**32-inch touch display for industrial walls and arms**

**Who needs it and why**
- Factories and warehouses show production data, machine controls and notices where people work.
- They want one ready-made unit: a 32-inch Full HD touch display with its computer inside, in a closed case that one fitter can connect.

**Goals**
- Touch operation. A user standing square in front sees the whole picture.
- Set-up also works without touch, by keys on the unit and by infrared remote.
- Wireless network at 2.4 GHz. The fitter can improve reception after hanging.
- Silent, with nothing to clean or replace on a schedule.
- No fastener heads or marks on the front.

**Must fit**
- Mount: VESA MIS-F 200 x 200, M6. Customers' screws enter 8 to 25 mm.
- Mains: 100 to 240 V through an IEC 60320 C14 inlet, 65 W at most.
- HDMI in, network and two USB-A. All cables come from below.

**Limits**
- Outline without antenna: 870 x 530 x 85 mm.
- Mass: 18 kg.

**Loads**
- The mount bears four times the display's weight without yielding.
- A hand swings the display on its arm by a side edge: 150 N.
- A person leans on the middle of the screen: 100 N.

**Environment**
- Indoors, 5 to 40 °C, running day and night.
- The front takes splashes and wet cloths. The back is IP20.
- Nothing pushed straight in through an opening may reach live mains parts.

**Making**
- 1,000 a year, by a sheet-metal and assembly shop.
- No moulds or hardened press tools for this product alone.

## Design

## What the brief asks of the structure

At the 18 kg limit, four times the weight is 4 x 18 x 9.81 = 706 N. The centre of mass lies about 40 mm in front of the wall bracket, so the upper two mounting screws are pulled with 706 x 40 / 200 / 2 = 71 N each.

The hand at the edge is harsher. It acts 395 mm from the middle and the nearer screws are at 100 mm, so the case carries 150 N x 295 mm = 44 N·m there.

## Where the boards go, and what the case is

I take a bought 31.5-inch module, 719 x 414 x 20 mm, and a bought 3.5-inch computer board, 146 x 102 mm.

| Choice | Taken | Alternative | Why the alternative loses |
|---|---|---|---|
| Boards | Behind the module, 75 mm deep in all | Beside or below it | The board's short side makes the case 790 + 102 = 892 mm wide or 478 + 102 = 580 mm high; the limits are 870 and 530 |
| Case | Two folded trays of 1.2 mm steel, with local stiffeners | The same trays in 2 mm | The trays weigh about 6.4 kg; 2 mm adds 4.3 kg to the display's 15.7 kg; even without the 0.9 kg of stiffeners that makes 19 kg, and the limit is 18 |
| Case | Folded steel | Moulded plastic | Needs moulds |
| Board support | A carrier in the rear cover | The module's back | Mains leads from the inlet would cross the joint and need slack |
| Cooling | Vents low and high | Fan | Noise, and a part to replace |

## Front: glass, foam and module in a fixed stack

The front frame is a tray with a 704 x 398.5 mm window. The active area is 698.4 x 392.9 mm, which leaves 2.8 mm a side. The bracket holes let the module wander 1.25 mm at the studs and 0.5 mm at its screws, 1.75 mm in all.

Behind the window come foam, 3 mm touch glass, foam and the module. Both foams start at 3 mm and are squeezed to 2 mm. Four Z-shaped brackets set this: from the frame's inner face to the module's back they measure 2 + 3 + 2 + 20 = 27 mm.

The foam presses at about 30 kPa on 15,700 mm², or 470 N. A person leaning with 100 N therefore doesn't unload the front seal. The glass bends about 1.6 mm under that load (simply supported plate, 407 mm short span), and the picture is 3 mm behind it.

The 2.3 kg glass shouldn't hang on adhesive foam. It stands on two rubber blocks; six more locate it with 1 mm of total play up and down and 1 mm sideways. Steel pins hold the blocks.

Studs and pins are welded on from inside, so the front stays unmarked.

## Back: mount, mains and air

The cover is a 740 x 432 mm pan with a flange, held by 18 M4 screws. A 26 mm strip of its bare sheet has a section modulus of only 6 mm³, so two steel channels, 26 x 16 x 1.5 mm, carry the M6 nuts. Each has about 172 mm³ at the nut hole.

- Four times the weight: 71 N x 266 mm / 172 mm³ = 110 MPa.
- Hand at mid-edge: 22 N·m / 172 mm³ = 128 MPa, if the channels took it all.

The display's own weight adds 27 MPa to the hand's load, which makes 155 MPa. DC01 yields from about 140 MPa, so in DC01 the channels would need the cover's sheet to share the load, and how much it takes isn't worked out. They are therefore HC340LA, which yields from about 340 MPa. The nuts are open, so long screws pass through; their thread ends 6.7 mm behind the cover's face.

Each vent band has 32 slots of 50 x 4 mm, 6,400 mm² in all. The mains tags sit about 12 mm inside the lower band. A stepped steel guard stands between, 3 mm off the cover so that air still passes.

## Power, controls and radio

Module and computer take 36 + 12 = 48 W. A 75 W, 24 V supply feeds the backlight and a 12 V converter. Mains wiring stays in the cover; only backlight, panel video, touch USB and frame earth cross to the front, all on plugs.

Five tactile keys stand 1.3 mm proud on top of the pan. A status lamp looks out of one side. Inlet, fuse, switch and sockets face down.

An infrared receiver in that side wall would see only a remote aimed from the side. So a sealed one stands on a tab of the cover's flange and looks forward, 13 mm past the frame's edge and 35 mm behind its face. A remote in front of the middle is 408 mm to the side of it, and comes into view from 408 x 35 / 13 = 1,100 mm away. The receiver's lead runs through a slit grommet in the side wall to the sensor board.

Steel blocks radio, so the antenna is outside. It swivels on its jack, folds through 90 degrees and stays by friction.

## Pieces, materials and processes

| Piece | Material | Process | What it asks of the shape |
|---|---|---|---|
| Front frame | DC01, 1.2 mm | Laser, eight folds, weld corners, then studs, pins and nuts; powder | 22 mm return flanges, shorter than the 38.8 mm walls, for a gooseneck punch; notches for the stud gun |
| Rear cover | DC01, 1.2 mm | Turret punch, eight folds, weld, powder | One slot size; ears that fill the flange corners; a tab for the infrared receiver |
| Stiffeners, 2 | HC340LA, 1.5 mm | Laser, two folds, spot weld before coating | Flat web, open side |
| Brackets, 4 | Galvanised DX51D, 1.5 mm | Laser, fold | Roomy holes across the bends |
| Carrier | Galvanised DX51D, 1 mm | Turret punch, four folds | Sheet thick enough for pressed standoffs |
| Mains guard | Galvanised DX51D, 1 mm | Laser, two 45-degree folds | – |
| Setting blocks, 8 | EPDM | Steel-rule die | Stock thickness |
| Front seal, dust strips | Adhesive foam | Steel-rule die | Stock thickness |
| Insulating film | Flame-retardant PC | Steel-rule die | – |
| Converter, key and sensor boards | FR4 | Etch, drill, place, reflow | – |

At 1,000 a year, programmed cutting and simple dies replace press tools. Glass, module, computer, supply, touch controller, antenna, panel parts and fasteners are bought.

## Order of assembly

1. Fold the frame bare, because studs would strike the punch. Weld on studs and pins, press in the nuts and coat. Weld the carrier's posts and the stiffeners, with their nuts already pressed in, into the cover and coat it too.
2. Lay the frame face down. Fit blocks, seal, glass and dust strips.
3. Screw the brackets to the module, lower it over the studs and tighten eight nuts.
4. Fit supply, computer and converter to the carrier.
5. Fit guard, panel parts, small boards, infrared receiver, antenna jack and carrier into the cover, and wire them.
6. Plug in the crossing leads, close the cover, drive 18 screws and add the antenna.

## Check against the brief

| Target | Verdict |
|---|---|
| Touch operation | The touch glass covers the whole picture; response to be tested |
| Whole picture seen square-on | Met: 2.8 mm margin, 1.75 mm bracket play |
| Keys and remote | Met: five keys on top; the receiver looks forward past the frame's edge and sees a remote in front of the middle from 1.1 m away |
| Wireless, adjustable | Adjustment met; range to be tested |
| Silent, no scheduled service | Met: no fan or filter |
| Unmarked front | Met: nothing passes through it |
| VESA mount, screws 8 to 25 mm | Met: takes 7 to 30 mm |
| Mains input, 65 W | Not shown: about 55 W with nothing plugged in, but the touch controller and two USB devices at 2.5 W bring the load to 53.5 W before losses. Supply and converter must together reach 53.5 / 65 = 82%; to be worked out from their data |
| Sockets, cables from below | Met: HDMI, network, two USB-A and the inlet are all in the pan's bottom wall |
| 870 x 530 x 85 mm | Met: 812 x 478 x 75 mm with the receiver's tab |
| 18 kg | Met: 15.7 kg |
| Four times the weight | Met in the channels: 110 MPa, worked at 18 kg; nuts and spot welds to be tested |
| 150 N at a side edge | Missed on the receiver's tab, which starts to bend at about 50 N and must be stiffened. On the rest of the edge to be tested: at mid-edge, with the display's weight, the channels alone see 155 MPa of the 340 MPa they bear, but at a corner one channel takes more: 150 x 339 / 200 = 254 N, or 254 x 295 / 172 = 436 MPa if the trays don't help. Their share must be worked out before release, or the channels made deeper |
| 100 N on the screen | Met: 1.6 mm of bending in a 3 mm gap |
| 5 to 40 °C, day and night | To be tested |
| Splashes on the front | To be tested |
| IP20 back | Met: slots 4 mm wide, mounting holes 8 mm |
| Mains out of straight reach | Met: the guard overlaps the tags of inlet, fuse and switch, and the carrier covers the supply's terminals |
| No moulds or hardened press tools | Met: laser, turret punch, brake and steel-rule dies |

Trade-offs I accept:
- The guard shades part of the lower vents and leaves 4,700 mm² clear.
- Seen from 45 degrees, the window's edge hides about 5 mm of picture.
- Snap-in parts made for a 1.5 mm panel sit in a coated wall of 1.36 mm, so they have slight play.
- The antenna sticks out 90 mm past the frame when straight and 13 mm when folded.

One miss I don't accept, and it stays open: the receiver's tab sticks out 22 mm past the frame, where it can be knocked. It starts to bend at about 9.6 mm³ x 140 MPa / 27 mm = 50 N on its tip. For 150 N it needs 150 x 27 / 140 = 29 mm³, from folded edges or a plate behind it.

design.py (build123d, millimetres) builds the pieces and their assembly, and ends with product, the parts list, where each made piece names the folder of its shop programs. Its other words: bodies: what moves as one, the first standing still; joins: how the copies of a body hold; joints: a tree, each at 0 in the pose drawn; holds_by: the pair that keeps a setting, or hand, or load; stops: copies that meet at the end of a range; cables: drawn only; order: each copy with the way it comes from, and how far; show: about six seconds of the product at work; stands: false if it is held, hung or bolted down; mounted: what a wall, door or bench holds; carries: the load of its use; yearly: how many are made in a year; spec: the ratings, loads, sizes and flows of such a product. Part 1 of 2:

FILE: design.py
"""32-inch industrial panel display in a folded steel case."""
from build123d import *

# Pieces are laid out as seen from behind: x to the right and y up from the middle, z in depth from the front face.

# Case
T = 1.2  # sheet; every inside bend radius is one thickness
SEAM, SLIT = 0.2, 0.5  # seams, slits and corner reliefs are welded shut and dressed round before coating; drawn open
WIDTH, HEIGHT, DEPTH = 790, 478, 75
FRAME_D, RETURN = 38.8, 22  # return flange's width
WINDOW, WINDOW_R = (704, 398.5), 2  # round an active area of 698.4 x 392.9
COVER_W, COVER_H, COVER_R, PAN_W, PAN_H = 780, 470, 2, 740, 432
WALL_MID = (FRAME_D + T + DEPTH) / 2
SCREW_X, SCREW_Y, SCREW_PITCH_X, SCREW_PITCH_Y = 380, 227, 175, 135
SLOT, SLOT_PITCH, SLOTS, VENT_Y, ROW_PITCH = (50, 4), 65, 11, 188, 10
VESA, VESA_HOLE = 200, 8  # VESA MIS-F 200 x 200, M6
STIFF_L, STIFF_W, STIFF_H, STIFF_T = PAN_W - 8, 26, 16, 1.5  # ends 3 short of each side wall

# Fasteners
CLEAR_M3, STUD_D, STUD_L = 3.4, 4, 12
COVER_HOLE = 5.5  # takes up four bends and the coat
CLINCH = {4: (5.4, 7.9, 2), 6: (8.7, 11, 4)}  # shank, body, height
CLINCH_SHANK, STANDOFF_D, STANDOFF_L = 0.9, 4.2, 8
WELD_FOOT, PIN_L = 0.8, 8  # height of a weld stud's flange, length of a weld pin
POST_D, POST_L, POST_THREAD, POST_HOLE = 7.1, 8, 5.5, 5  # tapped weld studs
NUT = {3: (5.5, 2.4), 4: (7, 4.6)}  # across flats, height
CSK_D, CSK_HOLE, CSK_L, SPACER_L, LOCK_WASHER = 5.6, 4, 14, 5, 0.5

# Glass, foam, display module and brackets
GLASS, MODULE, MODULE_FACE = (726, 420, 3), (719, 414, 20), (703, 397.5)
FOAM_T, FOAM_W, SQUEEZE = 3, 7, 1 / 3  # one section on both faces of the glass, so that both give alike
SEAL_OPENING = (WINDOW[0] + 2, WINDOW[1] + 2)
DUST_LONG, DUST_SHORT = MODULE[0], MODULE[1] - 2 * FOAM_W
GLASS_Z = T + FOAM_T * (1 - SQUEEZE)
DUST_Z = GLASS_Z + GLASS[2]
MODULE_Z = DUST_Z + FOAM_T * (1 - SQUEEZE)
MODULE_BACK = MODULE_Z + MODULE[2]
BLOCK, BLOCK_PITCH, GLASS_PLAY = (30, 12, 6), (560, 366), 1  # the glass stands on the lower two blocks
FOOT_W, FOOT_PITCH, FOOT_H, BRACKET_T = 40, 280, 12, 1.5
BRACKET_L = FOOT_PITCH + FOOT_W
BRACKET_TIP, BRACKET_WEB, BRACKET_TOE, STUD_Y, MODULE_SCREW_Y = -14, 6, 22, 15, -7  # outward from the module's edge
BRACKET_HOLES = [(STUD_Y, 6.5, 2), (MODULE_SCREW_Y, 4, 3)]  # y, diameter, count
GUN_ROOM = 21  # over each weld stud and pin, for a stud gun's nose 20 across and 40 long
NOTCH_W = FOOT_W + 4  # lets a bracket's foot pass the return flange
NOTCH_X, NOTCH_Y = (size / 2 + STUD_Y + GUN_ROOM / 2 for size in MODULE[:2])
PIN_NOTCH_W = GUN_ROOM + GLASS_PLAY
PIN_NOTCH_X, PIN_NOTCH_Y = ((size + GLASS_PLAY + BLOCK[1] + PIN_NOTCH_W) / 2 for size in GLASS[:2])
BOND_X = -190  # the frame's earth stud
VIDEO_SOCKET, LAMP_SOCKET, MODULE_SOCKET = (-214, -140), (-284, -112), (8, 34, 6)
TOUCH, TOUCH_AT, TOUCH_SOCKET, PAD_T = (70, 36), (-230, -178), (14, 6, 3), 2

# Carrier and mains guard, which stand on posts in the cover, and what they hold
CARRIER_W, CARRIER_H, CARRIER_LIP, CARRIER_T, POST_PITCH = 480, 160, 7, 1, (150, 140)
MAINS_X, SADDLE_HOLE = 175, 4.8
SADDLES = {"mains": (MAINS_X, -66), "module": (45, -66), "sensor": (-200, -66), "keys": (-45, 70)}
GUARD_AT, GUARD_W, GUARD_POST_PITCH, GUARD_SADDLE = (190, -152), 180, 130, (MAINS_X, -134)
GUARD_TOP, GUARD_FOLD, GUARD_TIP, GUARD_STEP = 26, -14, -61, 5  # from its posts; a step at 45 degrees takes it behind the inlet
POST_Z = DEPTH - T - POST_L
DECK_Z = POST_Z - CARRIER_T
BOARD_Z, PCB_T, PCB_HOLE = POST_Z - STANDOFF_L, 1.6, 3.2
BOARD_TOP = BOARD_Z - PCB_T
# The units on the carrier face the screen, so their own y points down
COMPUTER, COMPUTER_HOLES, COMPUTER_AT = (146, 102), (138, 94), (-110, 10)  # 3.5-inch form factor
CONVERTER, CONVERTER_HOLES, CONVERTER_AT = (84, 56), (74, 46), (55, 10)
CONVERTER_PLUGS = {"J1": ((22, -20), 3.96), "J2": ((0, -20), 3), "J3": ((-22, -20), 2.5)}  # 24 V in, backlight, 12 V: place, pitch
SUPPLY, SUPPLY_PITCH, SUPPLY_AT, TERMINAL_PITCH = (97, 99, 30), 55, (165, 10), 9.5
TERMINAL_Y, TERMINAL_Z = SUPPLY[1] / 2 - 7, 16
FILM, DIE_R, PCB_R = (107, 115, 0.5), 1, 2
HEADER, HEADERS = (12, 8, 6), {"keys": (35, -44), "power": (56, -34), "dimmer": (56, -18), "sensor": (-64, 20), "radio": (-64, -15)}
SOCKETS = {"network": ("+y", 54, (16, 20, 13.5)), "video": ("+y", 30, (15, 11, 6.5)),  # edge, place along it, size
           "usb 1": ("+y", -10, (14.5, 14, 7)), "usb 2": ("+y", -36, (14.5, 14, 7)),
           "panel": ("+x", -20, (26, 6, 5)), "touch": ("+x", 4, (10, 6, 5))}

# Walls of the pan
KEYS, KEY_PITCH, KEY_HOLE, KEY_TRAVEL = 5, 17, 4.5, 0.25
WALL_BOARD_W = 18
KEY_BOARD, KEY_SCREWS = (114, WALL_BOARD_W), (KEYS + 1) * KEY_PITCH
SENSOR_BOARD, SENSOR_SCREWS, SENSOR_Y = (69, WALL_BOARD_W), 57, -169
LAMP_Y, LAMP_HOLE, EYE_Y, LEAD_HOLE = -153.5, 4, -168.5, 7
EYE_X, EYE_D, EYE_CUT, EYE_L = -(WIDTH / 2 + 13), 12, 12.4, 10  # the infrared receiver looks forward past the frame's edge
EYE_HEAD, EYE_NUT = (15, 4), (15, 3)
EYE_TAB, EYE_TAB_X = (37, 40, 5), EYE_X + 9.5  # part of the cover's flange
JACK_D, JACK_HOLE, JACK_PITCH, JACK_L = 6.35, 6.7, 25.4 / 36, 11  # RP-SMA, 1/4-36; the hole is 6.5 when coated
JACK_FLAT, FUSE_FLAT = 0.5, 0.7  # depth of the flats that keep them from turning
JACK_WASHER, JACK_NUT = 0.6, (8, 2)
SLEEVE_OUT, SLEEVE_L, SLEEVE_BORE, PIVOT_OUT = 5.5, 10, 4.3, 33
ROD_L, TONGUE_R, TONGUE_T = 82, 3.5, 4
ANTENNA_LEAN = 4  # setting of the swivel
PORT_X, CAP, TETHERS, TETHER_W = (-29, 22), (26, 19, 19), (54, 34), 4
PORT_CUT, SHROUD, CAP_GRIP, PEG_D = (19.5, 15), (22, 16.4, 9), 0.5, 3  # the sockets under the two tethered caps
HDMI_MOUTH, RJ45_MOUTH, USB_MOUTH = (14, 4.55, 9.5), (11.9, 8.3, 15), (12.5, 5.1, 9)
USB_XS, USB_RIM = (-120, -150), 2
SNAP_GRIP = 1.5  # snap-in parts are those for this panel; the coated wall is 1.36
PEG_OFF = (CAP[1] - TETHER_W) / 2
EARTH_XS, INLET_X, FUSE_X, SWITCH_X = (82, 54), 145, 205, 240
INLET_CUT, FUSE_D, FUSE_HOLE, SWITCH_CUT, LUG_T = (27.7, 20.2), 12, 12.4, (19.4, 13.1), 0.8  # with 0.2 for the coat
INLET_L, FUSE_L, SWITCH_L, PORT_L, LUG_L, TAB_L, KEY_BODY, KEY_H = 25, 32, 17.1, 20, 10, 10, 3.5, 7.5
INLET_PINS = {"N": (-7, 2), "PE": (0, -2), "L": (7, 2)}
KEY_PLUG, SENSOR_PLUG = KEY_PITCH / 2, -16

ON = (Align.CENTER, Align.CENTER, Align.MIN)
UNDER = (Align.CENTER, Align.CENTER, Align.MAX)
BEHIND = (Align.CENTER, Align.MAX, Align.CENTER)


def row(pitch, count=2):
    return [(i - (count - 1) / 2) * pitch for i in range(count)]


def corners(pitch, at=(0, 0)):
    return [(at[0] + x, at[1] + y) for y in row(pitch[1]) for x in row(pitch[0])]


def sides(size):
    """Middles of a rectangle's top, bottom, left and right side, y outward."""
    return [Rot(0, 0, turn) * Pos(0, across / 2) for turn, across in ((0, size[1]), (180, size[1]), (90, size[0]), (-90, size[0]))]


def on_brackets(y, count):
    places = [(bracket * Pos(x, y)).position for bracket in sides(MODULE) for x in row(FOOT_PITCH / (count - 1), count)]
    return [(place.X, place.Y) for place in places]


COVER_SCREWS = [(x, y) for y in (SCREW_Y, -SCREW_Y) for x in row(SCREW_PITCH_X, 5)]
COVER_SCREWS += [(x, y) for x in row(2 * SCREW_X) for y in row(SCREW_PITCH_Y, 4)]
VENT_ROWS = [(y + i * ROW_PITCH, SLOTS if i else SLOTS - 1) for y in row(2 * VENT_Y) for i in (-1, 0, 1)]
STUDS, MODULE_SCREWS = (on_brackets(y, count) for y, _, count in BRACKET_HOLES)
NEST = sides([size + GLASS_PLAY + BLOCK[1] for size in GLASS[:2]])
BLOCKS = [Pos(0, GLASS_PLAY / 2) * side * Pos(x, 0) for i, side in enumerate(NEST) for x in row(BLOCK_PITCH[i // 2])]
CARRIER_POSTS = [(x, y) for y in row(POST_PITCH[1]) for x in row(POST_PITCH[0], 4)]
POSTS = CARRIER_POSTS + [(GUARD_AT[0] + x, GUARD_AT[1]) for x in row(GUARD_POST_PITCH)]
BOARD_POSTS = corners(COMPUTER_HOLES, COMPUTER_AT) + corners(CONVERTER_HOLES, CONVERTER_AT)
SUPPLY_SCREWS = [(SUPPLY_AT[0], SUPPLY_AT[1] + y) for y in row(SUPPLY_PITCH)]
CARRIER_HOLES = [(CARRIER_POSTS, POST_HOLE), (BOARD_POSTS, STANDOFF_D), (SUPPLY_SCREWS, CLEAR_M3), (list(SADDLES.values()), SADDLE_HOLE)]
GUARD_HOLES = [([(x, 0) for x in row(GUARD_POST_PITCH)], POST_HOLE), ([(GUARD_SADDLE[0] - GUARD_AT[0], GUARD_SADDLE[1] - GUARD_AT[1])], SADDLE_HOLE)]
EDGES = {"+y": sides(COMPUTER)[0], "+x": sides(COMPUTER)[3]}
MOUTHS = {name: EDGES[edge] * Pos(along, 0, PCB_T + size[2] / 2) for name, (edge, along, size) in SOCKETS.items()}
TOUCH_MOUTHS = [side * Pos(0, 0, PCB_T + TOUCH_SOCKET[2] / 2) for side in sides(TOUCH)[1::2]]  # tail, USB
BOND_SEAT = Location((BOND_X, -HEIGHT / 2, FRAME_D / 2), (90, 0, 0))

# Outer faces of the pan's walls, z outward, and what is cut in them
TOP_WALL = Plane((0, PAN_H / 2, WALL_MID), (1, 0, 0), (0, 1, 0))
BOTTOM_WALL = Plane((0, -PAN_H / 2, WALL_MID), (1, 0, 0), (0, -1, 0))
SIDE_WALL = Plane((-PAN_W / 2, 0, WALL_MID), (0, 1, 0), (-1, 0, 0))
WALL_SCREWS = [TOP_WALL.location * Pos(x, 0) for x in row(KEY_SCREWS)]
WALL_SCREWS += [SIDE_WALL.location * Pos(SENSOR_Y + y, 0) for y in row(SENSOR_SCREWS)]
BOTTOM_CUTS = [(INLET_X, INLET_CUT), (SWITCH_X, SWITCH_CUT), *[(x, PORT_CUT) for x in PORT_X + USB_XS]]
BOTTOM_HOLES = [*[(x, 0, STUD_D) for x in EARTH_XS], *[(x - reach, PEG_OFF, PEG_D) for x, reach in zip(PORT_X, TETHERS)]]


def folded(t, *points):
    """Section of a folded sheet along its middle line."""
    with BuildSketch() as section:
        with BuildLine():
            FilletPolyline(*points, radius=1.5 * t)
        trace(line_width=t)
    return section.sketch


def channel(width, height, t):
    x = (width - t) / 2
    return folded(t, (-x, height), (-x, t / 2), (x, t / 2), (x, height))


def d_shape(d, flat):
    with BuildSketch() as shape:
        Circle(d / 2)
        split(bisect_by=Plane.YZ.offset(d / 2 - flat), keep=Keep.BOTTOM)
    return shape.sketch


def make_front_frame():
    with BuildPart() as frame:
        for plane, across, along in ((Plane.XZ, WIDTH, HEIGHT), (Plane.YZ, HEIGHT, WIDTH)):
            wall, tip, back = (across - T) / 2, across / 2 - RETURN, FRAME_D - T / 2
            with BuildSketch(plane):
                add(folded(T, (-tip, back), (-wall, back), (-wall, T / 2), (wall, T / 2), (wall, back), (tip, back)))
            extrude(amount=along / 2 - 2 * T, both=True)
        # The walls lap at the corners, with a relief at the end of each bend
        with BuildSketch(Plane.XY.offset(2 * T)):
            with GridLocations(WIDTH - T, 0, 2, 1):
                Rectangle(T, HEIGHT)
            with GridLocations(0, HEIGHT - T, 1, 2):
                Rectangle(WIDTH - 2 * (T + SEAM), T)
        extrude(amount=FRAME_D - 4 * T)
        # The long folds end in slits, so that their punch fits between the side flanges
        with BuildSketch(*[Plane.YZ.offset(x) for x in row(WIDTH - 4 * T - RETURN)]):
            for side in (1, -1):
                with Locations((side * (HEIGHT / 2 - T), T)):
                    Rectangle(4 * T, SLIT, rotation=-45 * side)
        extrude(amount=RETURN / 2, both=True, mode=Mode.SUBTRACT)
        with BuildSketch():
            RectangleRounded(*WINDOW, WINDOW_R)
        extrude(amount=T, mode=Mode.SUBTRACT)
        # Mitres and nut holes of the return flanges, and their notches over bracket feet and block pins
        with BuildSketch(Plane.XY.offset(FRAME_D)):
            for x, y in corners((WIDTH - RETURN, HEIGHT - RETURN)):
                with Locations((x, y)):
                    Rectangle(2 * RETURN, SEAM * 2**0.5, rotation=45 if x * y > 0 else -45)
            with Locations(COVER_SCREWS):
                Circle(CLINCH[4][0] / 2)
            with GridLocations(FOOT_PITCH, 0, 2, 1):
                Rectangle(NOTCH_W, 2 * NOTCH_Y)
            with GridLocations(0, FOOT_PITCH, 1, 2):
                Rectangle(2 * NOTCH_X, NOTCH_W)
            with GridLocations(BLOCK_PITCH[0], 0, 2, 1):
                Rectangle(PIN_NOTCH_W, 2 * PIN_NOTCH_Y)
            with GridLocations(0, BLOCK_PITCH[1], 1, 2):
                Rectangle(2 * PIN_NOTCH_X, PIN_NOTCH_W)
        extrude(amount=-2 * T, mode=Mode.SUBTRACT)
        with Locations(BOND_SEAT):
            Hole(STUD_D / 2, depth=T)
    return frame.part


def make_rear_cover():
    with BuildPart() as cover:
        for plane, across, along, edge, lap in ((Plane.XZ, PAN_W, PAN_H, COVER_W / 2, 0), (Plane.YZ, PAN_H, PAN_W, COVER_H / 2, T + SEAM)):
            wall, low, high = (across - T) / 2, FRAME_D + T / 2, DEPTH - T / 2
            hat = folded(T, (-edge, low), (-wall, low), (-wall, high), (wall, high), (wall, low), (edge, low))
            with BuildSketch(plane):
                add(hat)
            extrude(amount=along / 2 - 2 * T, both=True)
            # The walls lap at the corners, with a relief at the end of each bend
            with BuildSketch(plane):
                add(hat)
                Rectangle(2 * edge, 2 * (DEPTH - 2 * T), mode=Mode.INTERSECT)
            extrude(amount=along / 2 - lap, both=True)
        # Ears on the long flanges fill the corners
        with BuildSketch(Plane.XY.offset(FRAME_D)):
            RectangleRounded(COVER_W, COVER_H, COVER_R)
            Rectangle(PAN_W + 2 * T, PAN_H + 2 * T, mode=Mode.SUBTRACT)
            with GridLocations(0, PAN_H + 2 * T - SEAM, 1, 2):
                Rectangle(COVER_W, SEAM, mode=Mode.SUBTRACT)
            with Locations((EYE_TAB_X, EYE_Y)):
                RectangleRounded(*EYE_TAB)
        extrude(amount=T)
        with BuildSketch(Plane.XY.offset(FRAME_D)):
            with Locations([(x, y) for y, count in VENT_ROWS for x in row(SLOT_PITCH, count)]):
                Rectangle(*SLOT)
            with GridLocations(VESA, VESA, 2, 2):
                Circle(VESA_HOLE / 2)
            with Locations(COVER_SCREWS):
                Circle(COVER_HOLE / 2)
            with Locations((EYE_X, EYE_Y)):
                Circle(EYE_CUT / 2)
        extrude(amount=DEPTH - FRAME_D, mode=Mode.SUBTRACT)
        with BuildSketch(TOP_WALL):
            with GridLocations(KEY_PITCH, 0, KEYS, 1):
                Circle(KEY_HOLE / 2)
        with BuildSketch(SIDE_WALL):
            add(d_shape(JACK_HOLE, JACK_FLAT))
            with Locations((LAMP_Y, 0)):
                Circle(LAMP_HOLE / 2)
            with Locations((EYE_Y, 0)):
                Circle(LEAD_HOLE / 2)
        with BuildSketch(BOTTOM_WALL):
            with Locations((FUSE_X, 0)):
                add(d_shape(FUSE_HOLE, FUSE_FLAT))
            for x, size in BOTTOM_CUTS:
                with Locations((x, 0)):
                    Rectangle(*size)
            for x, y, d in BOTTOM_HOLES:
                with Locations((x, y)):
                    Circle(d / 2)
        extrude(amount=-T, mode=Mode.SUBTRACT)
        with Locations(WALL_SCREWS):
            CounterSinkHole(CSK_HOLE / 2, CSK_D / 2, depth=T, counter_sink_angle=90)
    return cover.part


def make_stiffener():
    with BuildPart() as stiffener:
        with BuildSketch(Plane.XZ):
            add(channel(STIFF_W, STIFF_H, STIFF_T))
        extrude(amount=STIFF_L / 2, both=True)
        with GridLocations(0, VESA, 1, 2):
            Hole(CLINCH[6][0] / 2)
    return stiffener.part


def make_bracket():
    with BuildPart() as bracket:
        low, high = T + BRACKET_T / 2, MODULE_BACK + BRACKET_T / 2
        with BuildSketch(Plane.YZ):
            add(folded(BRACKET_T, (BRACKET_TIP, high), (BRACKET_WEB, high), (BRACKET_WEB, low), (BRACKET_TOE, low)))
        extrude(amount=BRACKET_L / 2, both=True)
        Box(FOOT_PITCH - FOOT_W, 2 * BRACKET_TOE, FOOT_H, align=ON, mode=Mode.SUBTRACT)
        for y, d, count in BRACKET_HOLES:
            with Locations([(x, y) for x in row(FOOT_PITCH / (count - 1), count)]):
                Hole(d / 2)
    return bracket.part


def make_carrier():  # its lips point at the cover, away from the leads
    with BuildPart() as carrier:
        for plane, across, along in ((Plane.XZ, CARRIER_W, CARRIER_H), (Plane.YZ, CARRIER_H, CARRIER_W)):
            with BuildSketch(plane):
                add(channel(across, CARRIER_LIP, CARRIER_T))
            extrude(amount=along / 2 - 2 * CARRIER_T, both=True)
        for places, d in CARRIER_HOLES:
            with Locations(places):
                Hole(d / 2)
    return carrier.part


def make_mains_guard():  # stands between the vents and the tags of inlet, fuse and switch
    with BuildPart() as guard:
        low, high = CARRIER_T / 2, GUARD_STEP + CARRIER_T / 2
        with BuildSketch(Plane.YZ):
            add(folded(CARRIER_T, (GUARD_TIP, high), (GUARD_FOLD - GUARD_STEP, high), (GUARD_FOLD, low), (GUARD_TOP, low)))
        extrude(amount=GUARD_W / 2, both=True)
        for places, d in GUARD_HOLES:
            with Locations(places):
                Hole(d / 2)
    return guard.part


def make_setting_block():  # 80 Shore A, adhesive underneath; its pin places it and takes the load
    with BuildPart() as block:
        with BuildSketch():
            RectangleRounded(*BLOCK[:2], DIE_R)
        extrude(amount=BLOCK[2])
        Hole(STUD_D / 2)
    return block.part


def make_front_seal():  # soft closed-cell foam (about 30 kPa as fitted), adhesive on both faces
    with BuildPart() as seal:
        with BuildSketch():
            RectangleRounded(SEAL_OPENING[0] + 2 * FOAM_W, SEAL_OPENING[1] + 2 * FOAM_W, DIE_R)
            RectangleRounded(*SEAL_OPENING, DIE_R, mode=Mode.SUBTRACT)
        extrude(amount=FOAM_T)
    return seal.part


def make_dust_strip(length):
    with BuildPart() as strip:
        with BuildSketch():
            RectangleRounded(FOAM_W, length, DIE_R)
        extrude(amount=FOAM_T)
    return strip.part


def make_insulating_film():
    with BuildPart() as film:
        with BuildSketch():
            RectangleRounded(*FILM[:2], DIE_R)
        extrude(amount=FILM[2])
        with GridLocations(0, SUPPLY_PITCH, 1, 2):
            Hole(CLEAR_M3 / 2)
    return film.part


def bare_board(size, holes):
    with BuildPart() as board:
        with BuildSketch():
            RectangleRounded(*size, PCB_R)
        extrude(amount=PCB_T)
        with Locations(holes):
            Hole(PCB_HOLE / 2)
    return board.part


def make_key_board():
    return bare_board(KEY_BOARD, [(x, 0) for x in row(KEY_SCREWS)])


def make_sensor_board():
    return bare_board(SENSOR_BOARD, [(x, 0) for x in row(SENSOR_SCREWS)])


def make_converter_board():
    return bare_board(CONVERTER, corners(CONVERTER_HOLES))


# Bought units


def make_touch_glass():
    with BuildPart() as glass:
        with BuildSketch():
            RectangleRounded(*GLASS[:2], 2)
        extrude(amount=GLASS[2])
    return glass.part

def make_display_module():
    with BuildPart() as module:
        Box(*MODULE, align=ON)
        Box(*MODULE_FACE, 1, align=ON, mode=Mode.SUBTRACT)
        with Locations((0, 0, MODULE[2])):
            with Locations(MODULE_SCREWS):
                Hole(1.5, depth=6)
            with Locations(VIDEO_SOCKET, LAMP_SOCKET):
                Box(*MODULE_SOCKET, align=ON)
    return module.part


def make_computer():
    with BuildPart() as computer:
        add(bare_board(COMPUTER, corners(COMPUTER_HOLES)))
        with Locations((0, 0, PCB_T)):
            Box(80, 60, 4, align=ON)  # heat sink, fins upright
            with GridLocations(6.5, 0, 13, 1):
                Box(2, 60, 20, align=ON)
            with Locations(list(HEADERS.values())):
                Box(*HEADER, align=ON)
        for name, (_, _, size) in SOCKETS.items():  # they open sideways, with room for a straight plug
            with Locations(MOUTHS[name]):
                Box(*size, align=BEHIND)
    return computer.part


def make_touch_controller():
    with BuildPart() as controller:
        Box(*TOUCH, PCB_T, align=ON)
        Box(12, 12, PCB_T + 1.5, align=ON)
        with Locations(TOUCH_MOUTHS):
            Box(*TOUCH_SOCKET, align=BEHIND)
    return controller.part


def make_tape_pad():
    with BuildPart() as pad:
        Box(*TOUCH, PAD_T, align=ON)
    return pad.part

def make_power_supply():
    with BuildPart() as supply:
        Box(*SUPPLY, align=ON)
        with Locations((0, TERMINAL_Y, TERMINAL_Z - 2)):
            Box(SUPPLY[0], 14, SUPPLY[2], align=ON, mode=Mode.SUBTRACT)
            with GridLocations(TERMINAL_PITCH, 0, 5, 1):
                Cylinder(3, 2, align=ON)
        with GridLocations(0, SUPPLY_PITCH, 1, 2):
            Hole(1.5, depth=5)
    return supply.part


def snap_body(cut, length):
    """Body of a snap-in panel part, with a barb behind the sheet at each end."""
    x = cut[0] / 2 - 0.2
    with BuildPart() as body:
        Box(2 * x, cut[1] - 0.4, length, align=UNDER)
        with BuildSketch(Plane.XZ):
            Polygon((x, -SNAP_GRIP), (x, -SNAP_GRIP - 5), (x + 0.9, -SNAP_GRIP), align=None)
            mirror(about=Plane.YZ)
        extrude(amount=3, both=True)
    return body.part


def make_mains_inlet():  # IEC 60320 C14
    with BuildPart() as inlet:
        add(snap_body(INLET_CUT, 17))
        Box(30.5, 22.5, 2.5, align=ON)
        with BuildSketch(Plane.XY.offset(2.5)) as mouth:
            Rectangle(24, 16)
            chamfer(mouth.vertices().group_by(Axis.Y)[0], 5)
        extrude(amount=-17, mode=Mode.SUBTRACT)
        with Locations(list(INLET_PINS.values())):
            Box(2, 4, INLET_L, align=UNDER)
    return inlet.part


def make_rocker_switch():
    with BuildPart() as switch:
        Box(19, 12.7, 11, align=UNDER)
        Box(7.8, 4.8, SWITCH_L, align=UNDER)
        Box(21, 15, 2, align=ON)
        with BuildSketch(Plane.XZ):
            Polygon((-8.3, 2), (8.3, 2), (8.3, 5), (-8.3, 3), align=None)
        extrude(amount=5, both=True)
    return switch.part


def make_fuse_holder():
    with BuildPart() as holder:
        Cylinder(7.5, 4, align=ON)
        with Locations((0, 0, 4)):
            Box(8, 1.2, 3, mode=Mode.SUBTRACT)
        with BuildSketch():
            add(d_shape(FUSE_D, FUSE_FLAT))
        extrude(amount=-10)
        Cylinder(5, FUSE_L - 5, align=UNDER)
        with GridLocations(6, 0, 2, 1):
            Box(0.8, 4.8, FUSE_L, align=UNDER)
    return holder.part


def make_port(mouth, rim=SHROUD[2]):  # HDMI type A, RJ45 or USB type A; the mouth is a plain pocket
    with BuildPart() as port:
        add(snap_body(PORT_CUT, PORT_L))
        Box(*SHROUD[:2], rim, align=ON)
        with Locations((0, 0, rim)):
            Box(*mouth, align=UNDER, mode=Mode.SUBTRACT)
    return port.part


def make_port_cap(reach):
    """Rubber dust cap; its tether ends in a barbed peg, `reach` from the port."""
    with BuildPart() as cap:
        Box(*CAP, align=ON)
        fillet(cap.edges().filter_by(Axis.Z), 1.5)
        with BuildSketch(Plane.XZ.offset(-PEG_OFF)):
            with BuildLine():
                root = CAP[0] / 2 - 1
                Spline((-root, CAP[2] - 1.2), (-(root + reach) / 2, CAP[2] + 3), (-reach, 8), tangents=((-1, 0.4), (-1, 0), (0, -1)))
                Line((-reach, 8), (-reach, 1))
            trace(line_width=1.5)
        extrude(amount=TETHER_W / 2, both=True)
        Box(SHROUD[0] - CAP_GRIP, SHROUD[1] - CAP_GRIP, CAP[2] - 2, align=ON, mode=Mode.SUBTRACT)
        with Locations((-reach, PEG_OFF)):
            Cylinder(3, 1.5, align=ON)
            Cylinder(PEG_D / 2, SNAP_GRIP, align=UNDER)
            with Locations((0, 0, -SNAP_GRIP)):
                Cone(1, PEG_D / 2 + 0.6, 3, align=UNDER)
    return cap.part


def make_wire_saddle():
    with BuildPart() as saddle:
        Box(20, 6, 18, align=ON)
        with Locations((0, 0, 2)):
            Box(16, 6, 14, align=ON, mode=Mode.SUBTRACT)
            Box(0.8, 6, 16, align=ON, mode=Mode.SUBTRACT)
        Cylinder(SADDLE_HOLE / 2 - 0.1, CARRIER_T, align=UNDER)
        with Locations((0, 0, -CARRIER_T)):
            Cone(1.5, SADDLE_HOLE / 2 + 0.5, 4, align=UNDER)
    return saddle.part


def make_key_switch():
    with BuildPart() as switch:
        Box(6, 6, KEY_BODY, align=ON)
        with Locations((0, 0, KEY_BODY)):
            Hole(1.8, depth=1.5 + KEY_TRAVEL)
    return switch.part


def make_key_stem():
    with BuildPart() as stem:
        with Locations((0, 0, KEY_BODY - 1.5)):
            Cylinder(1.75, KEY_H - KEY_BODY + 1.5, align=ON)
    return stem.part


def make_antenna_jack():  # RP-SMA
    with BuildPart() as jack:
        with BuildSketch():
            RegularPolygon(4, 6, major_radius=False)
        extrude(amount=-2)
        with BuildSketch():
            add(d_shape(JACK_D, JACK_FLAT))
        extrude(amount=JACK_L)
        Cylinder(2, JACK_L, align=UNDER)
    return jack.part


def make_infrared_receiver():
    with BuildPart() as receiver:
        Cylinder(EYE_HEAD[0] / 2, EYE_HEAD[1], align=ON)
        Cylinder(EYE_D / 2, EYE_L, align=UNDER)
    return receiver.part


def make_lead_grommet():
    with BuildPart() as grommet:
        Cylinder(5, 1.2, align=ON)
        Cylinder(LEAD_HOLE / 2, T, align=UNDER)
        with Locations((0, 0, -T)):
            Cylinder(LEAD_HOLE / 2 + 0.6, 1.2, align=UNDER)
        Hole(2)
    return grommet.part


def make_antenna_sleeve():
    with BuildPart() as sleeve:
        Cylinder(5, SLEEVE_L, align=ON)
        fillet(sleeve.edges().filter_by(GeomType.CIRCLE), 1)
        Hole(JACK_D / 2, depth=SLEEVE_BORE)
        with Locations((0, 0, SLEEVE_L)):
            Hole(2.5, depth=4)
    return sleeve.part


def make_antenna_knuckle():
    """Its origin is the pivot."""
    foot, shoulder = SLEEVE_OUT + SLEEVE_L - PIVOT_OUT, -6.4
    with BuildPart() as knuckle:
        with Locations((0, 0, foot)):
            Cylinder(4.5, shoulder - foot, align=ON)
            Cylinder(2.45, 4, align=UNDER)
        Box(2 * TONGUE_R, TONGUE_T, -shoulder, align=UNDER)
        Cylinder(TONGUE_R, TONGUE_T, rotation=(90, 0, 0))
        Cylinder(0.95, 7, rotation=(90, 0, 0))
    return knuckle.part


def make_antenna_rod():
    """Folded along x; its origin is the pivot."""
    with BuildPart() as rod:
        with BuildSketch() as half:
            Polygon((-5, 0), (ROD_L, 0), (ROD_L, 4), (15, 4.8), (-5, 4.8), align=None)
            fillet(half.vertices().group_by(Axis.X)[-1].sort_by(Axis.Y)[-1], 3.8)
            fillet(half.vertices().group_by(Axis.X)[0].sort_by(Axis.Y)[-1], 1)
            with Locations((ROD_L - 10, 4.2), (ROD_L - 11.5, 4.2)):
                Circle(0.4, mode=Mode.SUBTRACT)
        revolve(axis=Axis.X)
        with Locations((TONGUE_R, 0, TONGUE_R)):
            Box(10, TONGUE_T, 10, align=(Align.MAX, Align.CENTER, Align.MAX), mode=Mode.SUBTRACT)
        Cylinder(1, 7.2, rotation=(90, 0, 0), mode=Mode.SUBTRACT)
    return rod.part


# Standard parts


def cross_recess(d):
    with BuildPart() as recess:
        with BuildSketch(Plane.XZ, Plane.YZ):
            Polygon((-d / 2, 0), (0, -d / 2), (d / 2, 0), align=None)
        extrude(amount=d / 10, both=True)
    return recess.part


def make_pan_screw(d, length):
    head, height = {3: (5.6, 2.4), 4: (8, 3.1)}[d]
    with BuildPart() as screw:
        Cylinder(head / 2, height, align=ON)
        fillet(screw.edges().sort_by(Axis.Z)[-1], 0.6 * height)
        Cylinder(d / 2, length, align=UNDER)
        with Locations((0, 0, height)):
            add(cross_recess(d), mode=Mode.SUBTRACT)
    return screw.part


def make_wall_screw():
    with BuildPart() as screw:
        Cone(1.5, CSK_D / 2, CSK_D / 2 - 1.5, align=UNDER)
        Cylinder(1.5, CSK_L, align=UNDER)
        add(cross_recess(3), mode=Mode.SUBTRACT)
    return screw.part


def make_nut(d, flats, height):
    with BuildPart() as nut:
        with BuildSketch():
            RegularPolygon(flats / 2, 6, major_radius=False)
        extrude(amount=height)
        Hole(d / 2)
    return nut.part


def make_lock_nut(d):
    with BuildPart() as nut:
        add(make_nut(d, *NUT[d]))
        Cylinder(NUT[d][0] / 2 - 0.2, d + 1, align=ON)
        Hole(d / 2)
    return nut.part


def make_clinch_nut(d):
    shank, body, height = CLINCH[d]
    with BuildPart() as nut:
        Cylinder(body / 2, height, align=ON)
        Cylinder(shank / 2, CLINCH_SHANK, align=UNDER)
        Hole(d / 2)
    return nut.part


def make_flange_nut():
    with BuildPart() as nut:
        add(make_nut(4, *NUT[4]))
        Cylinder(5, 0.9, align=ON)
        Hole(2)
    return nut.part


def make_sleeve(outer, bore, length):
    with BuildPart() as sleeve:
        Cylinder(outer / 2, length, align=ON)
        Hole(bore / 2)
    return sleeve.part


def make_stud(length=STUD_L):
    with BuildPart() as stud:
        Cylinder(STUD_D / 2, length, align=ON)
    return stud.part


def make_weld_stud():
    with BuildPart() as stud:
        add(make_stud())
        Cylinder(2.75, WELD_FOOT, align=ON)
    return stud.part


def make_post():
    with BuildPart() as post:
        Cylinder(POST_D / 2, POST_L, align=ON)
        Cylinder(4.5, WELD_FOOT, align=ON)
        with Locations((0, 0, POST_L)):
            Hole(2, depth=POST_THREAD + 1)
    return post.part


def make_earth_tab():  # 6.3 x 0.8 blade, DIN 46244
    with BuildPart() as tab:
        with BuildSketch(Plane.XZ):
            add(folded(LUG_T, (0, LUG_T / 2), (-LUG_L, LUG_T / 2), (-LUG_L, TAB_L)))
        extrude(amount=6.3 / 2, both=True)
        Cylinder(4, LUG_T, align=ON)
        Hole(2.15)
    return tab.part


def make_earth_lug():
    with BuildPart() as lug:
        Cylinder(4, LUG_T, align=ON)
        Box(LUG_L + 2, 4, LUG_T, align=(Align.MIN, Align.CENTER, Align.MIN))
        Hole(2.15)
    return lug.part


def at(x=0, y=0, z=0):
    return CASE * Pos(x, y, z)


CASE = Pos(-DEPTH, 0, HEIGHT / 2) * Plane.YZ.location  # upright, with the back toward +x
FLIP = Rot(180, 0, 0)
TOP, SIDE, BOTTOM = (CASE * wall.location for wall in (TOP_WALL, SIDE_WALL, BOTTOM_WALL))
KEY_FACE = TOP * Pos(0, 0, -T - SPACER_L)
SENSOR_FACE = SIDE * Pos(SENSOR_Y, 0, -T - SPACER_L)
EARTHS = [BOTTOM * Pos(x, 0) * FLIP for x in EARTH_XS] + [CASE * BOND_SEAT * FLIP]  # on bare patches of cover and frame
LUGS = [place * Pos(0, 0, T + LOCK_WASHER) for place in EARTHS]
TAB = LUGS[1] * Pos(0, 0, LUG_T)
CONTROLLER = at(*TOUCH_AT, MODULE_BACK + PAD_T)
COMPUTER_SEAT, CONVERTER_SEAT = (at(*place, BOARD_Z) * FLIP for place in (COMPUTER_AT, CONVERTER_AT))
SUPPLY_SEAT = at(*SUPPLY_AT, DECK_Z - FILM[2]) * FLIP
PIVOT = SIDE * Pos(0, 0, PIVOT_OUT) * Rot(0, 0, -ANTENNA_LEAN)

if __name__ == "__main__":
    bracket, stiffener, stud = make_bracket(), make_stiffener(), make_stud()
    screw_m3, screw_m4, nut_m4 = make_pan_screw(3, 6), make_pan_screw(4, 6), make_flange_nut()
    assembly = Compound(children=[
        at() * make_front_frame(),  # Front frame-1
        *[at(x, y, FRAME_D - T) * FLIP * make_clinch_nut(4) for x, y in COVER_SCREWS],  # Frame nut
        *[at(x, y, T) * make_weld_stud() for x, y in STUDS],  # Frame stud
        *[at(z=T) * place * make_stud(PIN_L) for place in BLOCKS],  # Block pin
        *[at(z=T) * place * make_setting_block() for place in BLOCKS],  # Setting block
        at(z=T) * make_front_seal(),  # Front seal-1
        at(z=GLASS_Z) * make_touch_glass(),  # Touch glass-1
        *[at(0, y, DUST_Z) * Rot(0, 0, 90) * make_dust_strip(DUST_LONG) for y in row(MODULE[1] - FOAM_W)],  # Long dust strip
        *[at(x, 0, DUST_Z) * make_dust_strip(DUST_SHORT) for x in row(MODULE[0] - FOAM_W)],  # Short dust strip
        at(z=MODULE_Z) * make_display_module(),  # Display module-1
        *[CASE * place * bracket for place in sides(MODULE)],  # Bracket
        *[at(x, y, T + BRACKET_T) * nut_m4 for x, y in STUDS],  # Bracket nut
        *[at(x, y, MODULE_BACK + BRACKET_T) * screw_m3 for x, y in MODULE_SCREWS],  # Module screw
        at(*TOUCH_AT, MODULE_BACK) * make_tape_pad(),  # Tape pad-1
        CONTROLLER * make_touch_controller(),  # Touch controller-1
        *[at(x, y, DEPTH - T) * FLIP * make_post() for x, y in POSTS],  # Carrier standoff
        at(z=DECK_Z) * make_carrier(),  # Carrier-1
        at(*GUARD_AT, DECK_Z) * make_mains_guard(),  # Mains guard-1
        *[at(x, y, DECK_Z) * FLIP * make_pan_screw(4, 5) for x, y in POSTS],  # Carrier screw
        *[at(x, y, POST_Z) * FLIP * make_sleeve(STANDOFF_D, 3, STANDOFF_L) for x, y in BOARD_POSTS],  # Board standoff
        COMPUTER_SEAT * make_computer(),  # Computer-1
        CONVERTER_SEAT * make_converter_board(),  # Converter board-1
        *[at(x, y, BOARD_TOP) * FLIP * screw_m3 for x, y in BOARD_POSTS],  # Board screw
        at(*SUPPLY_AT, DECK_Z) * FLIP * make_insulating_film(),  # Insulating film-1
        SUPPLY_SEAT * make_power_supply(),  # Power supply-1
        *[at(x, y, DECK_Z) * FLIP * make_wire_saddle() for x, y in (*SADDLES.values(), GUARD_SADDLE)],  # Wire saddle
        *[at(x, y, POST_Z) * make_sleeve(6, 3.2, LOCK_WASHER) for x, y in SUPPLY_SCREWS],  # Supply washer
        *[at(x, y, POST_Z + LOCK_WASHER) * make_pan_screw(3, 5) for x, y in SUPPLY_SCREWS],  # Supply screw
        at() * make_rear_cover(),  # Rear cover-1
        *[at(x, y, FRAME_D + T) * screw_m4 for x, y in COVER_SCREWS],  # Cover screw
        *[at(0, y, DEPTH - T) * Rot(0, 0, 90) * FLIP * stiffener for y in row(VESA)],  # Stiffener
        *[at(x, y, DEPTH - T - STIFF_T) * FLIP * make_clinch_nut(6) for x, y in corners((VESA, VESA))],  # Mount nut
        BOTTOM * Pos(INLET_X, 0) * make_mains_inlet(),  # Mains inlet-1
        BOTTOM * Pos(FUSE_X, 0) * make_fuse_holder(),  # Fuse holder-1
        BOTTOM * Pos(FUSE_X, 0, -T) * FLIP * make_nut(FUSE_D, 15, 3),  # Holder nut-1
        BOTTOM * Pos(SWITCH_X, 0) * make_rocker_switch(),  # Rocker switch-1
        *[place * stud for place in EARTHS],  # Earth stud
        *[place * Pos(0, 0, T) * make_sleeve(8, 4.3, LOCK_WASHER) for place in EARTHS],  # Earth washer
        *[place * make_earth_lug() for place in LUGS],  # Earth lug
        TAB * make_earth_tab(),  # Earth tab-1
        *[place * Pos(0, 0, LUG_T) * nut_m4 for place in (LUGS[0], TAB, LUGS[2])],  # Earth nut
        BOTTOM * Pos(PORT_X[0], 0) * make_port(HDMI_MOUTH),  # Video port-1
        BOTTOM * Pos(PORT_X[1], 0) * make_port(RJ45_MOUTH),  # Network port-1
        *[BOTTOM * Pos(x, 0) * make_port(USB_MOUTH, USB_RIM) for x in USB_XS],  # USB port
        BOTTOM * Pos(PORT_X[0], 0) * make_port_cap(TETHERS[0]),  # Video cap-1
        BOTTOM * Pos(PORT_X[1], 0) * make_port_cap(TETHERS[1]),  # Network cap-1
        KEY_FACE * Pos(0, 0, -PCB_T) * make_key_board(),  # Key board-1
        *[KEY_FACE * Pos(x, 0) * make_key_switch() for x in row(KEY_PITCH, KEYS)],  # Key switch
        *[KEY_FACE * Pos(x, 0) * make_key_stem() for x in row(KEY_PITCH, KEYS)],  # Key stem
        SENSOR_FACE * Pos(0, 0, -PCB_T) * make_sensor_board(),  # Sensor board-1
        at(EYE_X, EYE_Y, FRAME_D) * FLIP * make_infrared_receiver(),  # Infrared receiver-1
        at(EYE_X, EYE_Y, FRAME_D + T) * make_nut(EYE_D, *EYE_NUT),  # Receiver nut-1
        SIDE * Pos(EYE_Y, 0) * make_lead_grommet(),  # Lead grommet-1
        *[CASE * place * make_wall_screw() for place in WALL_SCREWS],  # Wall screw
        *[CASE * place * Pos(0, 0, -T) * FLIP * make_sleeve(6, CLEAR_M3, SPACER_L) for place in WALL_SCREWS],  # Spacer
        *[CASE * place * Pos(0, 0, -T - SPACER_L - PCB_T) * FLIP * make_lock_nut(3) for place in WALL_SCREWS],  # Board nut
        SIDE * Pos(0, 0, -T) * make_antenna_jack(),  # Antenna jack-1
        SIDE * make_sleeve(10, 6.5, JACK_WASHER),  # Jack washer-1
        SIDE * Pos(0, 0, JACK_WASHER) * make_nut(JACK_D, *JACK_NUT),  # Jack nut-1
        SIDE * Pos(0, 0, SLEEVE_OUT) * make_antenna_sleeve(),  # Antenna sleeve-1
        PIVOT * make_antenna_knuckle(),  # Antenna knuckle-1
        PIVOT * make_antenna_rod(),  # Antenna rod-1
    ])


OUTWARD, WIRE_Z = Rot(-90, 0, 0), DECK_Z - 12


def copies(name, last, first=1):
    return [f"{name}-{i}" for i in range(first, last + 1)]


def point(place, *xyz):
    return list((place * Pos(*xyz)).position)


def thread(d, pitch, start, end, x=0, y=0, male=False):
    return {"male": male, "d": d, "pitch": pitch, "from": [x, y, start], "to": [x, y, end]}


def put(names, way, travel=100):
    return {"put": names, "from": way, "travel": travel}


def under_flange(name, counts, rise):
    """Copies under the frame's top, bottom, left and right flange come in sideways."""
    starts = [1 + sum(counts[:i]) for i in range(5)]
    return [{"put": copies(name, end - 1, start), "path": [[rise, 0, 0], [30 * v for v in inward], [60, 0, 0]]}
            for start, end, inward in zip(starts, starts[1:], (DOWN, UP, RIGHT, LEFT))]

def lead(d, colour, start, end, *via):
    """A wire that leaves the terminal `start` along its z, passes `via` and enters the terminal `end`."""
    points = [start.position, *[at(*p).position for p in via], end.position]
    ways = [start.z_axis.direction, *[(b - a).normalized() for a, b in zip(points, points[2:])], -end.z_axis.direction]
    return {"d": d, "finish": f"{colour} plastic", "through": [["case", list(p), list(w)] for p, w in zip(points, ways)]}


def wall_tag(x, y, length):
    return BOTTOM * Pos(x, y, -length) * FLIP


def inlet_tag(pole):
    return wall_tag(INLET_X + INLET_PINS[pole][0], INLET_PINS[pole][1], INLET_L)


def supply_terminal(name):
    x = row(TERMINAL_PITCH, 5)[("-", "+", "PE", "N", "L").index(name)]
    return SUPPLY_SEAT * Pos(x, TERMINAL_Y + 3, TERMINAL_Z - 0.4) * OUTWARD


def converter_pin(plug, pin):
    place, pitch = CONVERTER_PLUGS[plug]
    return CONVERTER_SEAT * Pos(*place, PCB_T) * Pos(row(pitch)[pin - 1], 0)


def header(name, x=0):
    return COMPUTER_SEAT * Pos(*HEADERS[name], PCB_T + HEADER[2]) * Pos(x, 0)


def socket(name):
    return COMPUTER_SEAT * MOUTHS[name] * OUTWARD


def module_socket(place, y=0):
    return at(*place, MODULE_BACK) * Pos(MODULE_SOCKET[0] / 2, y, MODULE_SOCKET[2] / 2) * Rot(0, 90, 0)


def saddle(place, x=0, way=1, z=WIRE_Z):
    """Two points that lead a wire through a saddle, upward or downward."""
    return [(place[0] + x, place[1] + way * y, z) for y in row(16)]


def mains_run(x):
    return saddle(GUARD_SADDLE, x) + saddle(SADDLES["mains"], x)


def crossing(x, z, y):
    """From the carrier's saddle past the stiffener and round to the left, over the module's back."""
    return [*saddle(SADDLES["module"], x, -1, z), (SADDLES["module"][0] + x - 14, -112, z - 8), (-40, y, z - 15)]


def back_plug(face, x, y):
    return face * Pos(x, y, -PCB_T) * FLIP


def port_lead(colour, x, name):
    """A panel socket's lead, with its straight plug in the computer."""
    plug = COMPUTER_AT[0] + SOCKETS[name][1]
    return lead(5, colour, wall_tag(x, 0, PORT_L), socket(name), ((x + plug) / 2, -145, 52), (plug, -86, 51.5))


REAR, FRONT, LEFT, RIGHT, UP, DOWN = [1, 0, 0], [-1, 0, 0], [0, -1, 0], [0, 1, 0], [0, 0, 1], [0, 0, -1]
WHITE = "#dcdcde paint"

PORTS = ["Video port-1", "Network port-1", *copies("USB port", 2)]
ANTENNA = {"bought": "2.4 GHz dipole antenna, RP-SMA, with friction swivel and hinge", "finish": "black plastic", "material": "ABS"}
KEY = {"bought": "tactile switch 6 x 6 x 7.5, 3 N, 12 V 50 mA", "material": "PA6"}
PORT = {"finish": "black plastic", "material": "PA6"}
FLANGE_NUT = {"bought": "serrated flange nut DIN 6923 M4", "finish": "zinc steel", "material": "steel C45", "threads": [thread(4, 0.7, 0, NUT[4][1])]}
WELD_STUD = {"finish": "copper", "material": "cold-heading steel C10C"}
DUST_CAP = {"finish": "black rubber", "material": "rubber EPDM"}

product = {
    "name": "32-inch industrial panel display",
    "yearly": 1000,
    "pieces": {
        "Front frame": {"folder": "front_frame", "material": "steel DC01", "finish": WHITE},
        "Rear cover": {"folder": "rear_cover", "material": "steel DC01", "finish": WHITE},
        "Stiffener": {"folder": "stiffener", "material": "steel HC340LA", "finish": WHITE},
        "Bracket": {"folder": "bracket", "material": "galvanised steel DX51D", "finish": "zinc steel"},
        "Carrier": {"folder": "carrier", "material": "galvanised steel DX51D", "finish": "zinc steel"},
        "Mains guard": {"folder": "mains_guard", "material": "galvanised steel DX51D", "finish": "zinc steel"},
        "Setting block": {"folder": "setting_block", "material": "rubber EPDM", "finish": "black rubber"},
        "Front seal": {"folder": "front_seal", "material": "foam", "finish": "black rubber"},
        "Long dust strip": {"folder": "long_dust_strip", "material": "foam", "finish": "black rubber"},
        "Short dust strip": {"folder": "short_dust_strip", "material": "foam", "finish": "black rubber"},
        "Insulating film": {"folder": "insulating_film", "material": "PC V0", "finish": "black plastic"},
        "Converter board": {"folder": "converter_board", "material": "FR4", "finish": "green plastic"},
        "Key board": {"folder": "key_board", "material": "FR4", "finish": "green plastic"},
        "Sensor board": {"folder": "sensor_board", "material": "FR4", "finish": "black plastic"},
        "Touch glass": {"bought": "toughened capacitive touch glass 726 x 420 x 3", "material": "glass", "finish": "clear", "grams": 2290},
        "Display module": {"bought": "31.5-inch LCD module 1920 x 1080, 400 cd/m2, with LED backlight and driver, 24 V 36 W", "finish": "black plastic", "grams": 4000,
                           "material": "galvanised steel DX51D", "threads": [thread(3, 0.5, MODULE[2], MODULE[2] - 6, x, y) for x, y in MODULE_SCREWS]},
        "Computer": {"bought": "3.5-inch signage computer with heat sink, HDMI input, LVDS output, USB, Ethernet, Wi-Fi and ADC input, 12 V 12 W",
                     "finish": "green plastic", "material": "FR4", "grams": 220},
        "Touch controller": {"bought": "USB touch controller board, 5 V 0.5 W", "finish": "green plastic", "material": "FR4", "grams": 12},
        "Tape pad": {"bought": "double-sided foam tape 70 x 36 x 2", "finish": "grey rubber", "material": "foam"},
        "Power supply": {"bought": "enclosed power supply 100-240 V AC to 24 V 75 W, 99 x 97 x 30", "finish": "aluminium", "grams": 300,
                         "material": "aluminium 5052-H32", "threads": [thread(3, 0.5, 0, 5, 0, y) for y in row(SUPPLY_PITCH)]},
        "Mains inlet": {"bought": "IEC 60320 C14 snap-in inlet for a 1.5 panel, 250 V 10 A", "finish": "black plastic", "material": "PA6 V0"},
        "Fuse holder": {"bought": "panel fuse holder with fuse 5 x 20, T2A 250 V", "finish": "black plastic", "material": "PBT-GF30 V0",
                        "threads": [thread(FUSE_D, 1, 0, -10, male=True)]},
        "Holder nut": {"bought": "plastic panel nut M12x1", "finish": "black plastic", "material": "PA6 V0", "threads": [thread(FUSE_D, 1, 0, 3)]},
        "Rocker switch": {"bought": "SWITCH rocker"},
        "Video port": {"bought": "snap-in HDMI socket for a 1.5 panel, with lead", **PORT},
        "Network port": {"bought": "snap-in RJ45 socket for a 1.5 panel, with lead", **PORT},
        "USB port": {"bought": "snap-in USB-A socket for a 1.5 panel, with lead", **PORT},
        "Video cap": {"bought": "rubber dust cap 22 x 16, long tether", **DUST_CAP},
        "Network cap": {"bought": "rubber dust cap 22 x 16, short tether", **DUST_CAP},
        "Key switch": {**KEY, "finish": "black plastic"},
        "Key stem": {**KEY, "finish": "light grey plastic"},
        "Infrared receiver": {"bought": "sealed infrared remote receiver in an M12x1 tube, 5 V, with lead", "finish": "black plastic", "material": "PA6",
                              "threads": [thread(EYE_D, 1, 0, -EYE_L, male=True)]},
        "Receiver nut": {"bought": "plastic panel nut M12x1", "finish": "black plastic", "material": "PA6", "threads": [thread(EYE_D, 1, 0, EYE_NUT[1])]},
        "Lead grommet": {"bought": "slit rubber grommet for a 7 hole, bore 4", "finish": "black rubber", "material": "rubber EPDM"},
        "Antenna jack": {"bought": "RP-SMA bulkhead jack with coax lead", "finish": "gold", "material": "brass C360",
                         "threads": [thread(JACK_D, JACK_PITCH, 0, JACK_L, male=True)]},
        "Jack washer": {"bought": "SMA lock washer 1/4 inch", "finish": "gold", "material": "phosphor bronze"},
        "Jack nut": {"bought": "SMA nut 1/4-36", "finish": "gold", "material": "brass C360", "threads": [thread(JACK_D, JACK_PITCH, 0, JACK_NUT[1])]},
        "Antenna sleeve": {**ANTENNA, "threads": [thread(JACK_D, JACK_PITCH, 0, SLEEVE_BORE)]},
        "Antenna knuckle": ANTENNA,
        "Antenna rod": ANTENNA,
        "Frame nut": {"bought": "CLINCH M4"},
        "Mount nut": {"bought": "CLINCH M6"},  # open: a mounting screw may go 7 to 30 past the cover's face
        "Frame stud": {"bought": "weld stud ISO 13918 PT M4x12", **WELD_STUD, "threads": [thread(4, 0.7, WELD_FOOT, STUD_L, male=True)]},
        "Block pin": {"bought": "weld pin 4 x 8 without flange", **WELD_STUD},
        "Carrier standoff": {"bought": "tapped weld stud ISO 13918 IT M4, 7.1 x 8", **WELD_STUD, "threads": [thread(4, 0.7, POST_L, POST_L - POST_THREAD)]},
        "Earth stud": {"bought": "STUD M4x12"},
        "Board standoff": {"bought": "STANDOFF M3x8"},
        # The pan screws come with a thread-locking patch
        "Cover screw": {"bought": "ISO7045 M4x6", "finish": "chrome"},
        "Carrier screw": {"bought": "ISO7045 M4x5"},
        "Module screw": {"bought": "ISO7045 M3x6"},
        "Board screw": {"bought": "ISO7045 M3x6"},
        "Supply screw": {"bought": "ISO7045 M3x5"},
        "Wall screw": {"bought": "countersunk screw ISO 7046 M3x14", "finish": "stainless steel", "material": "stainless steel 304",
                       "threads": [thread(3, 0.5, -1.7, -CSK_L, male=True)]},
        "Bracket nut": FLANGE_NUT,
        "Earth nut": FLANGE_NUT,
        "Board nut": {"bought": "ISO10511 M3"},
        "Spacer": {"bought": "brass spacer 6 x 3.4 x 5", "finish": "brass", "material": "brass C360"},
        "Wire saddle": {"bought": "push-in wire saddle 16 x 14", "finish": "white plastic", "material": "PA6 V0"},
        "Supply washer": {"bought": "serrated lock washer DIN 6798 M3", "finish": "zinc steel", "material": "spring steel"},
        "Earth washer": {"bought": "serrated lock washer DIN 6798 M4", "finish": "zinc steel", "material": "spring steel"},
        "Earth lug": {"bought": "ring terminal M4", "finish": "tin", "material": "brass C260"},
        "Earth tab": {"bought": "angled earth terminal M4 with 6.3 blade", "finish": "tin", "material": "brass C260"},
    },
    "bodies": {"case": ["Front frame-1"], "knuckle": ["Antenna knuckle-1"], "rod": ["Antenna rod-1"],
               **{f"key {i}": [f"Key stem-{i}"] for i in range(1, KEYS + 1)}},
    "joins": [
        # Pressed nuts, studs and standoffs are self-clinching: the sheet flows into a knurled undercut
        *[[name, "Front frame-1", "press"] for name in copies("Frame nut", 18) + ["Earth stud-3"]],
        # Weld studs and pins are shot on from inside by capacitor discharge, in a template, and leave the outer face unmarked
        *[[name, "Front frame-1", "weld"] for name in copies("Frame stud", 8) + copies("Block pin", 8)],
        *[[name, "Rear cover-1", "weld"] for name in copies("Carrier standoff", len(POSTS))],
        *[[name, "Front frame-1", "glue"] for name in ["Front seal-1"] + copies("Setting block", 8)],
        *[[name, "Touch glass-1", "glue"] for name in ["Front seal-1"] + copies("Long dust strip", 2) + copies("Short dust strip", 2)],
        *[["Tape pad-1", name, "glue"] for name in ("Display module-1", "Touch controller-1")],
        *[[name, "Carrier-1", "press"] for name in copies("Board standoff", 8)],
        *[[name, "Carrier-1", "snap"] for name in copies("Wire saddle", 4)],
        ["Wire saddle-5", "Mains guard-1", "snap"],
        *[[name, "Rear cover-1", "weld"] for name in copies("Stiffener", 2)],  # spot welds 40 apart, the last 10 from each end
        *[[f"Mount nut-{i + 1}", f"Stiffener-{i // 2 + 1}", "press"] for i in range(4)],
        *[[name, "Rear cover-1", "press"] for name in copies("Earth stud", 2)],
        *[[name, "Rear cover-1", "snap"] for name in ("Mains inlet-1", "Rocker switch-1", "Lead grommet-1", *PORTS)],
        *[[f"{name} cap-1", f"{name} port-1", "press"] for name in ("Video", "Network")],
        *[[f"{name} cap-1", "Rear cover-1", "snap"] for name in ("Video", "Network")],
        *[[name, "Key board-1", "solder"] for name in copies("Key switch", KEYS)],
    ],
    "joints": [
        {"name": "swivel", "type": "hinge", "on": "case", "moves": "knuckle", "at": point(PIVOT, 0, 0), "axis": RIGHT,
         "holds_by": ["Antenna sleeve-1", "Antenna knuckle-1"]},
        {"name": "fold", "type": "hinge", "on": "knuckle", "moves": "rod", "at": point(PIVOT, 0, 0), "axis": list(-PIVOT.y_axis.direction),
         "range": [0, 90], "holds_by": ["Antenna knuckle-1", "Antenna rod-1"]},
        # The dome inside each switch returns its stem
        *[{"name": f"press {i}", "type": "slide", "on": "case", "moves": f"key {i}", "at": point(TOP, x, 0), "axis": DOWN,
           "range": [0, KEY_TRAVEL]} for i, x in enumerate(row(KEY_PITCH, KEYS), 1)],
    ],
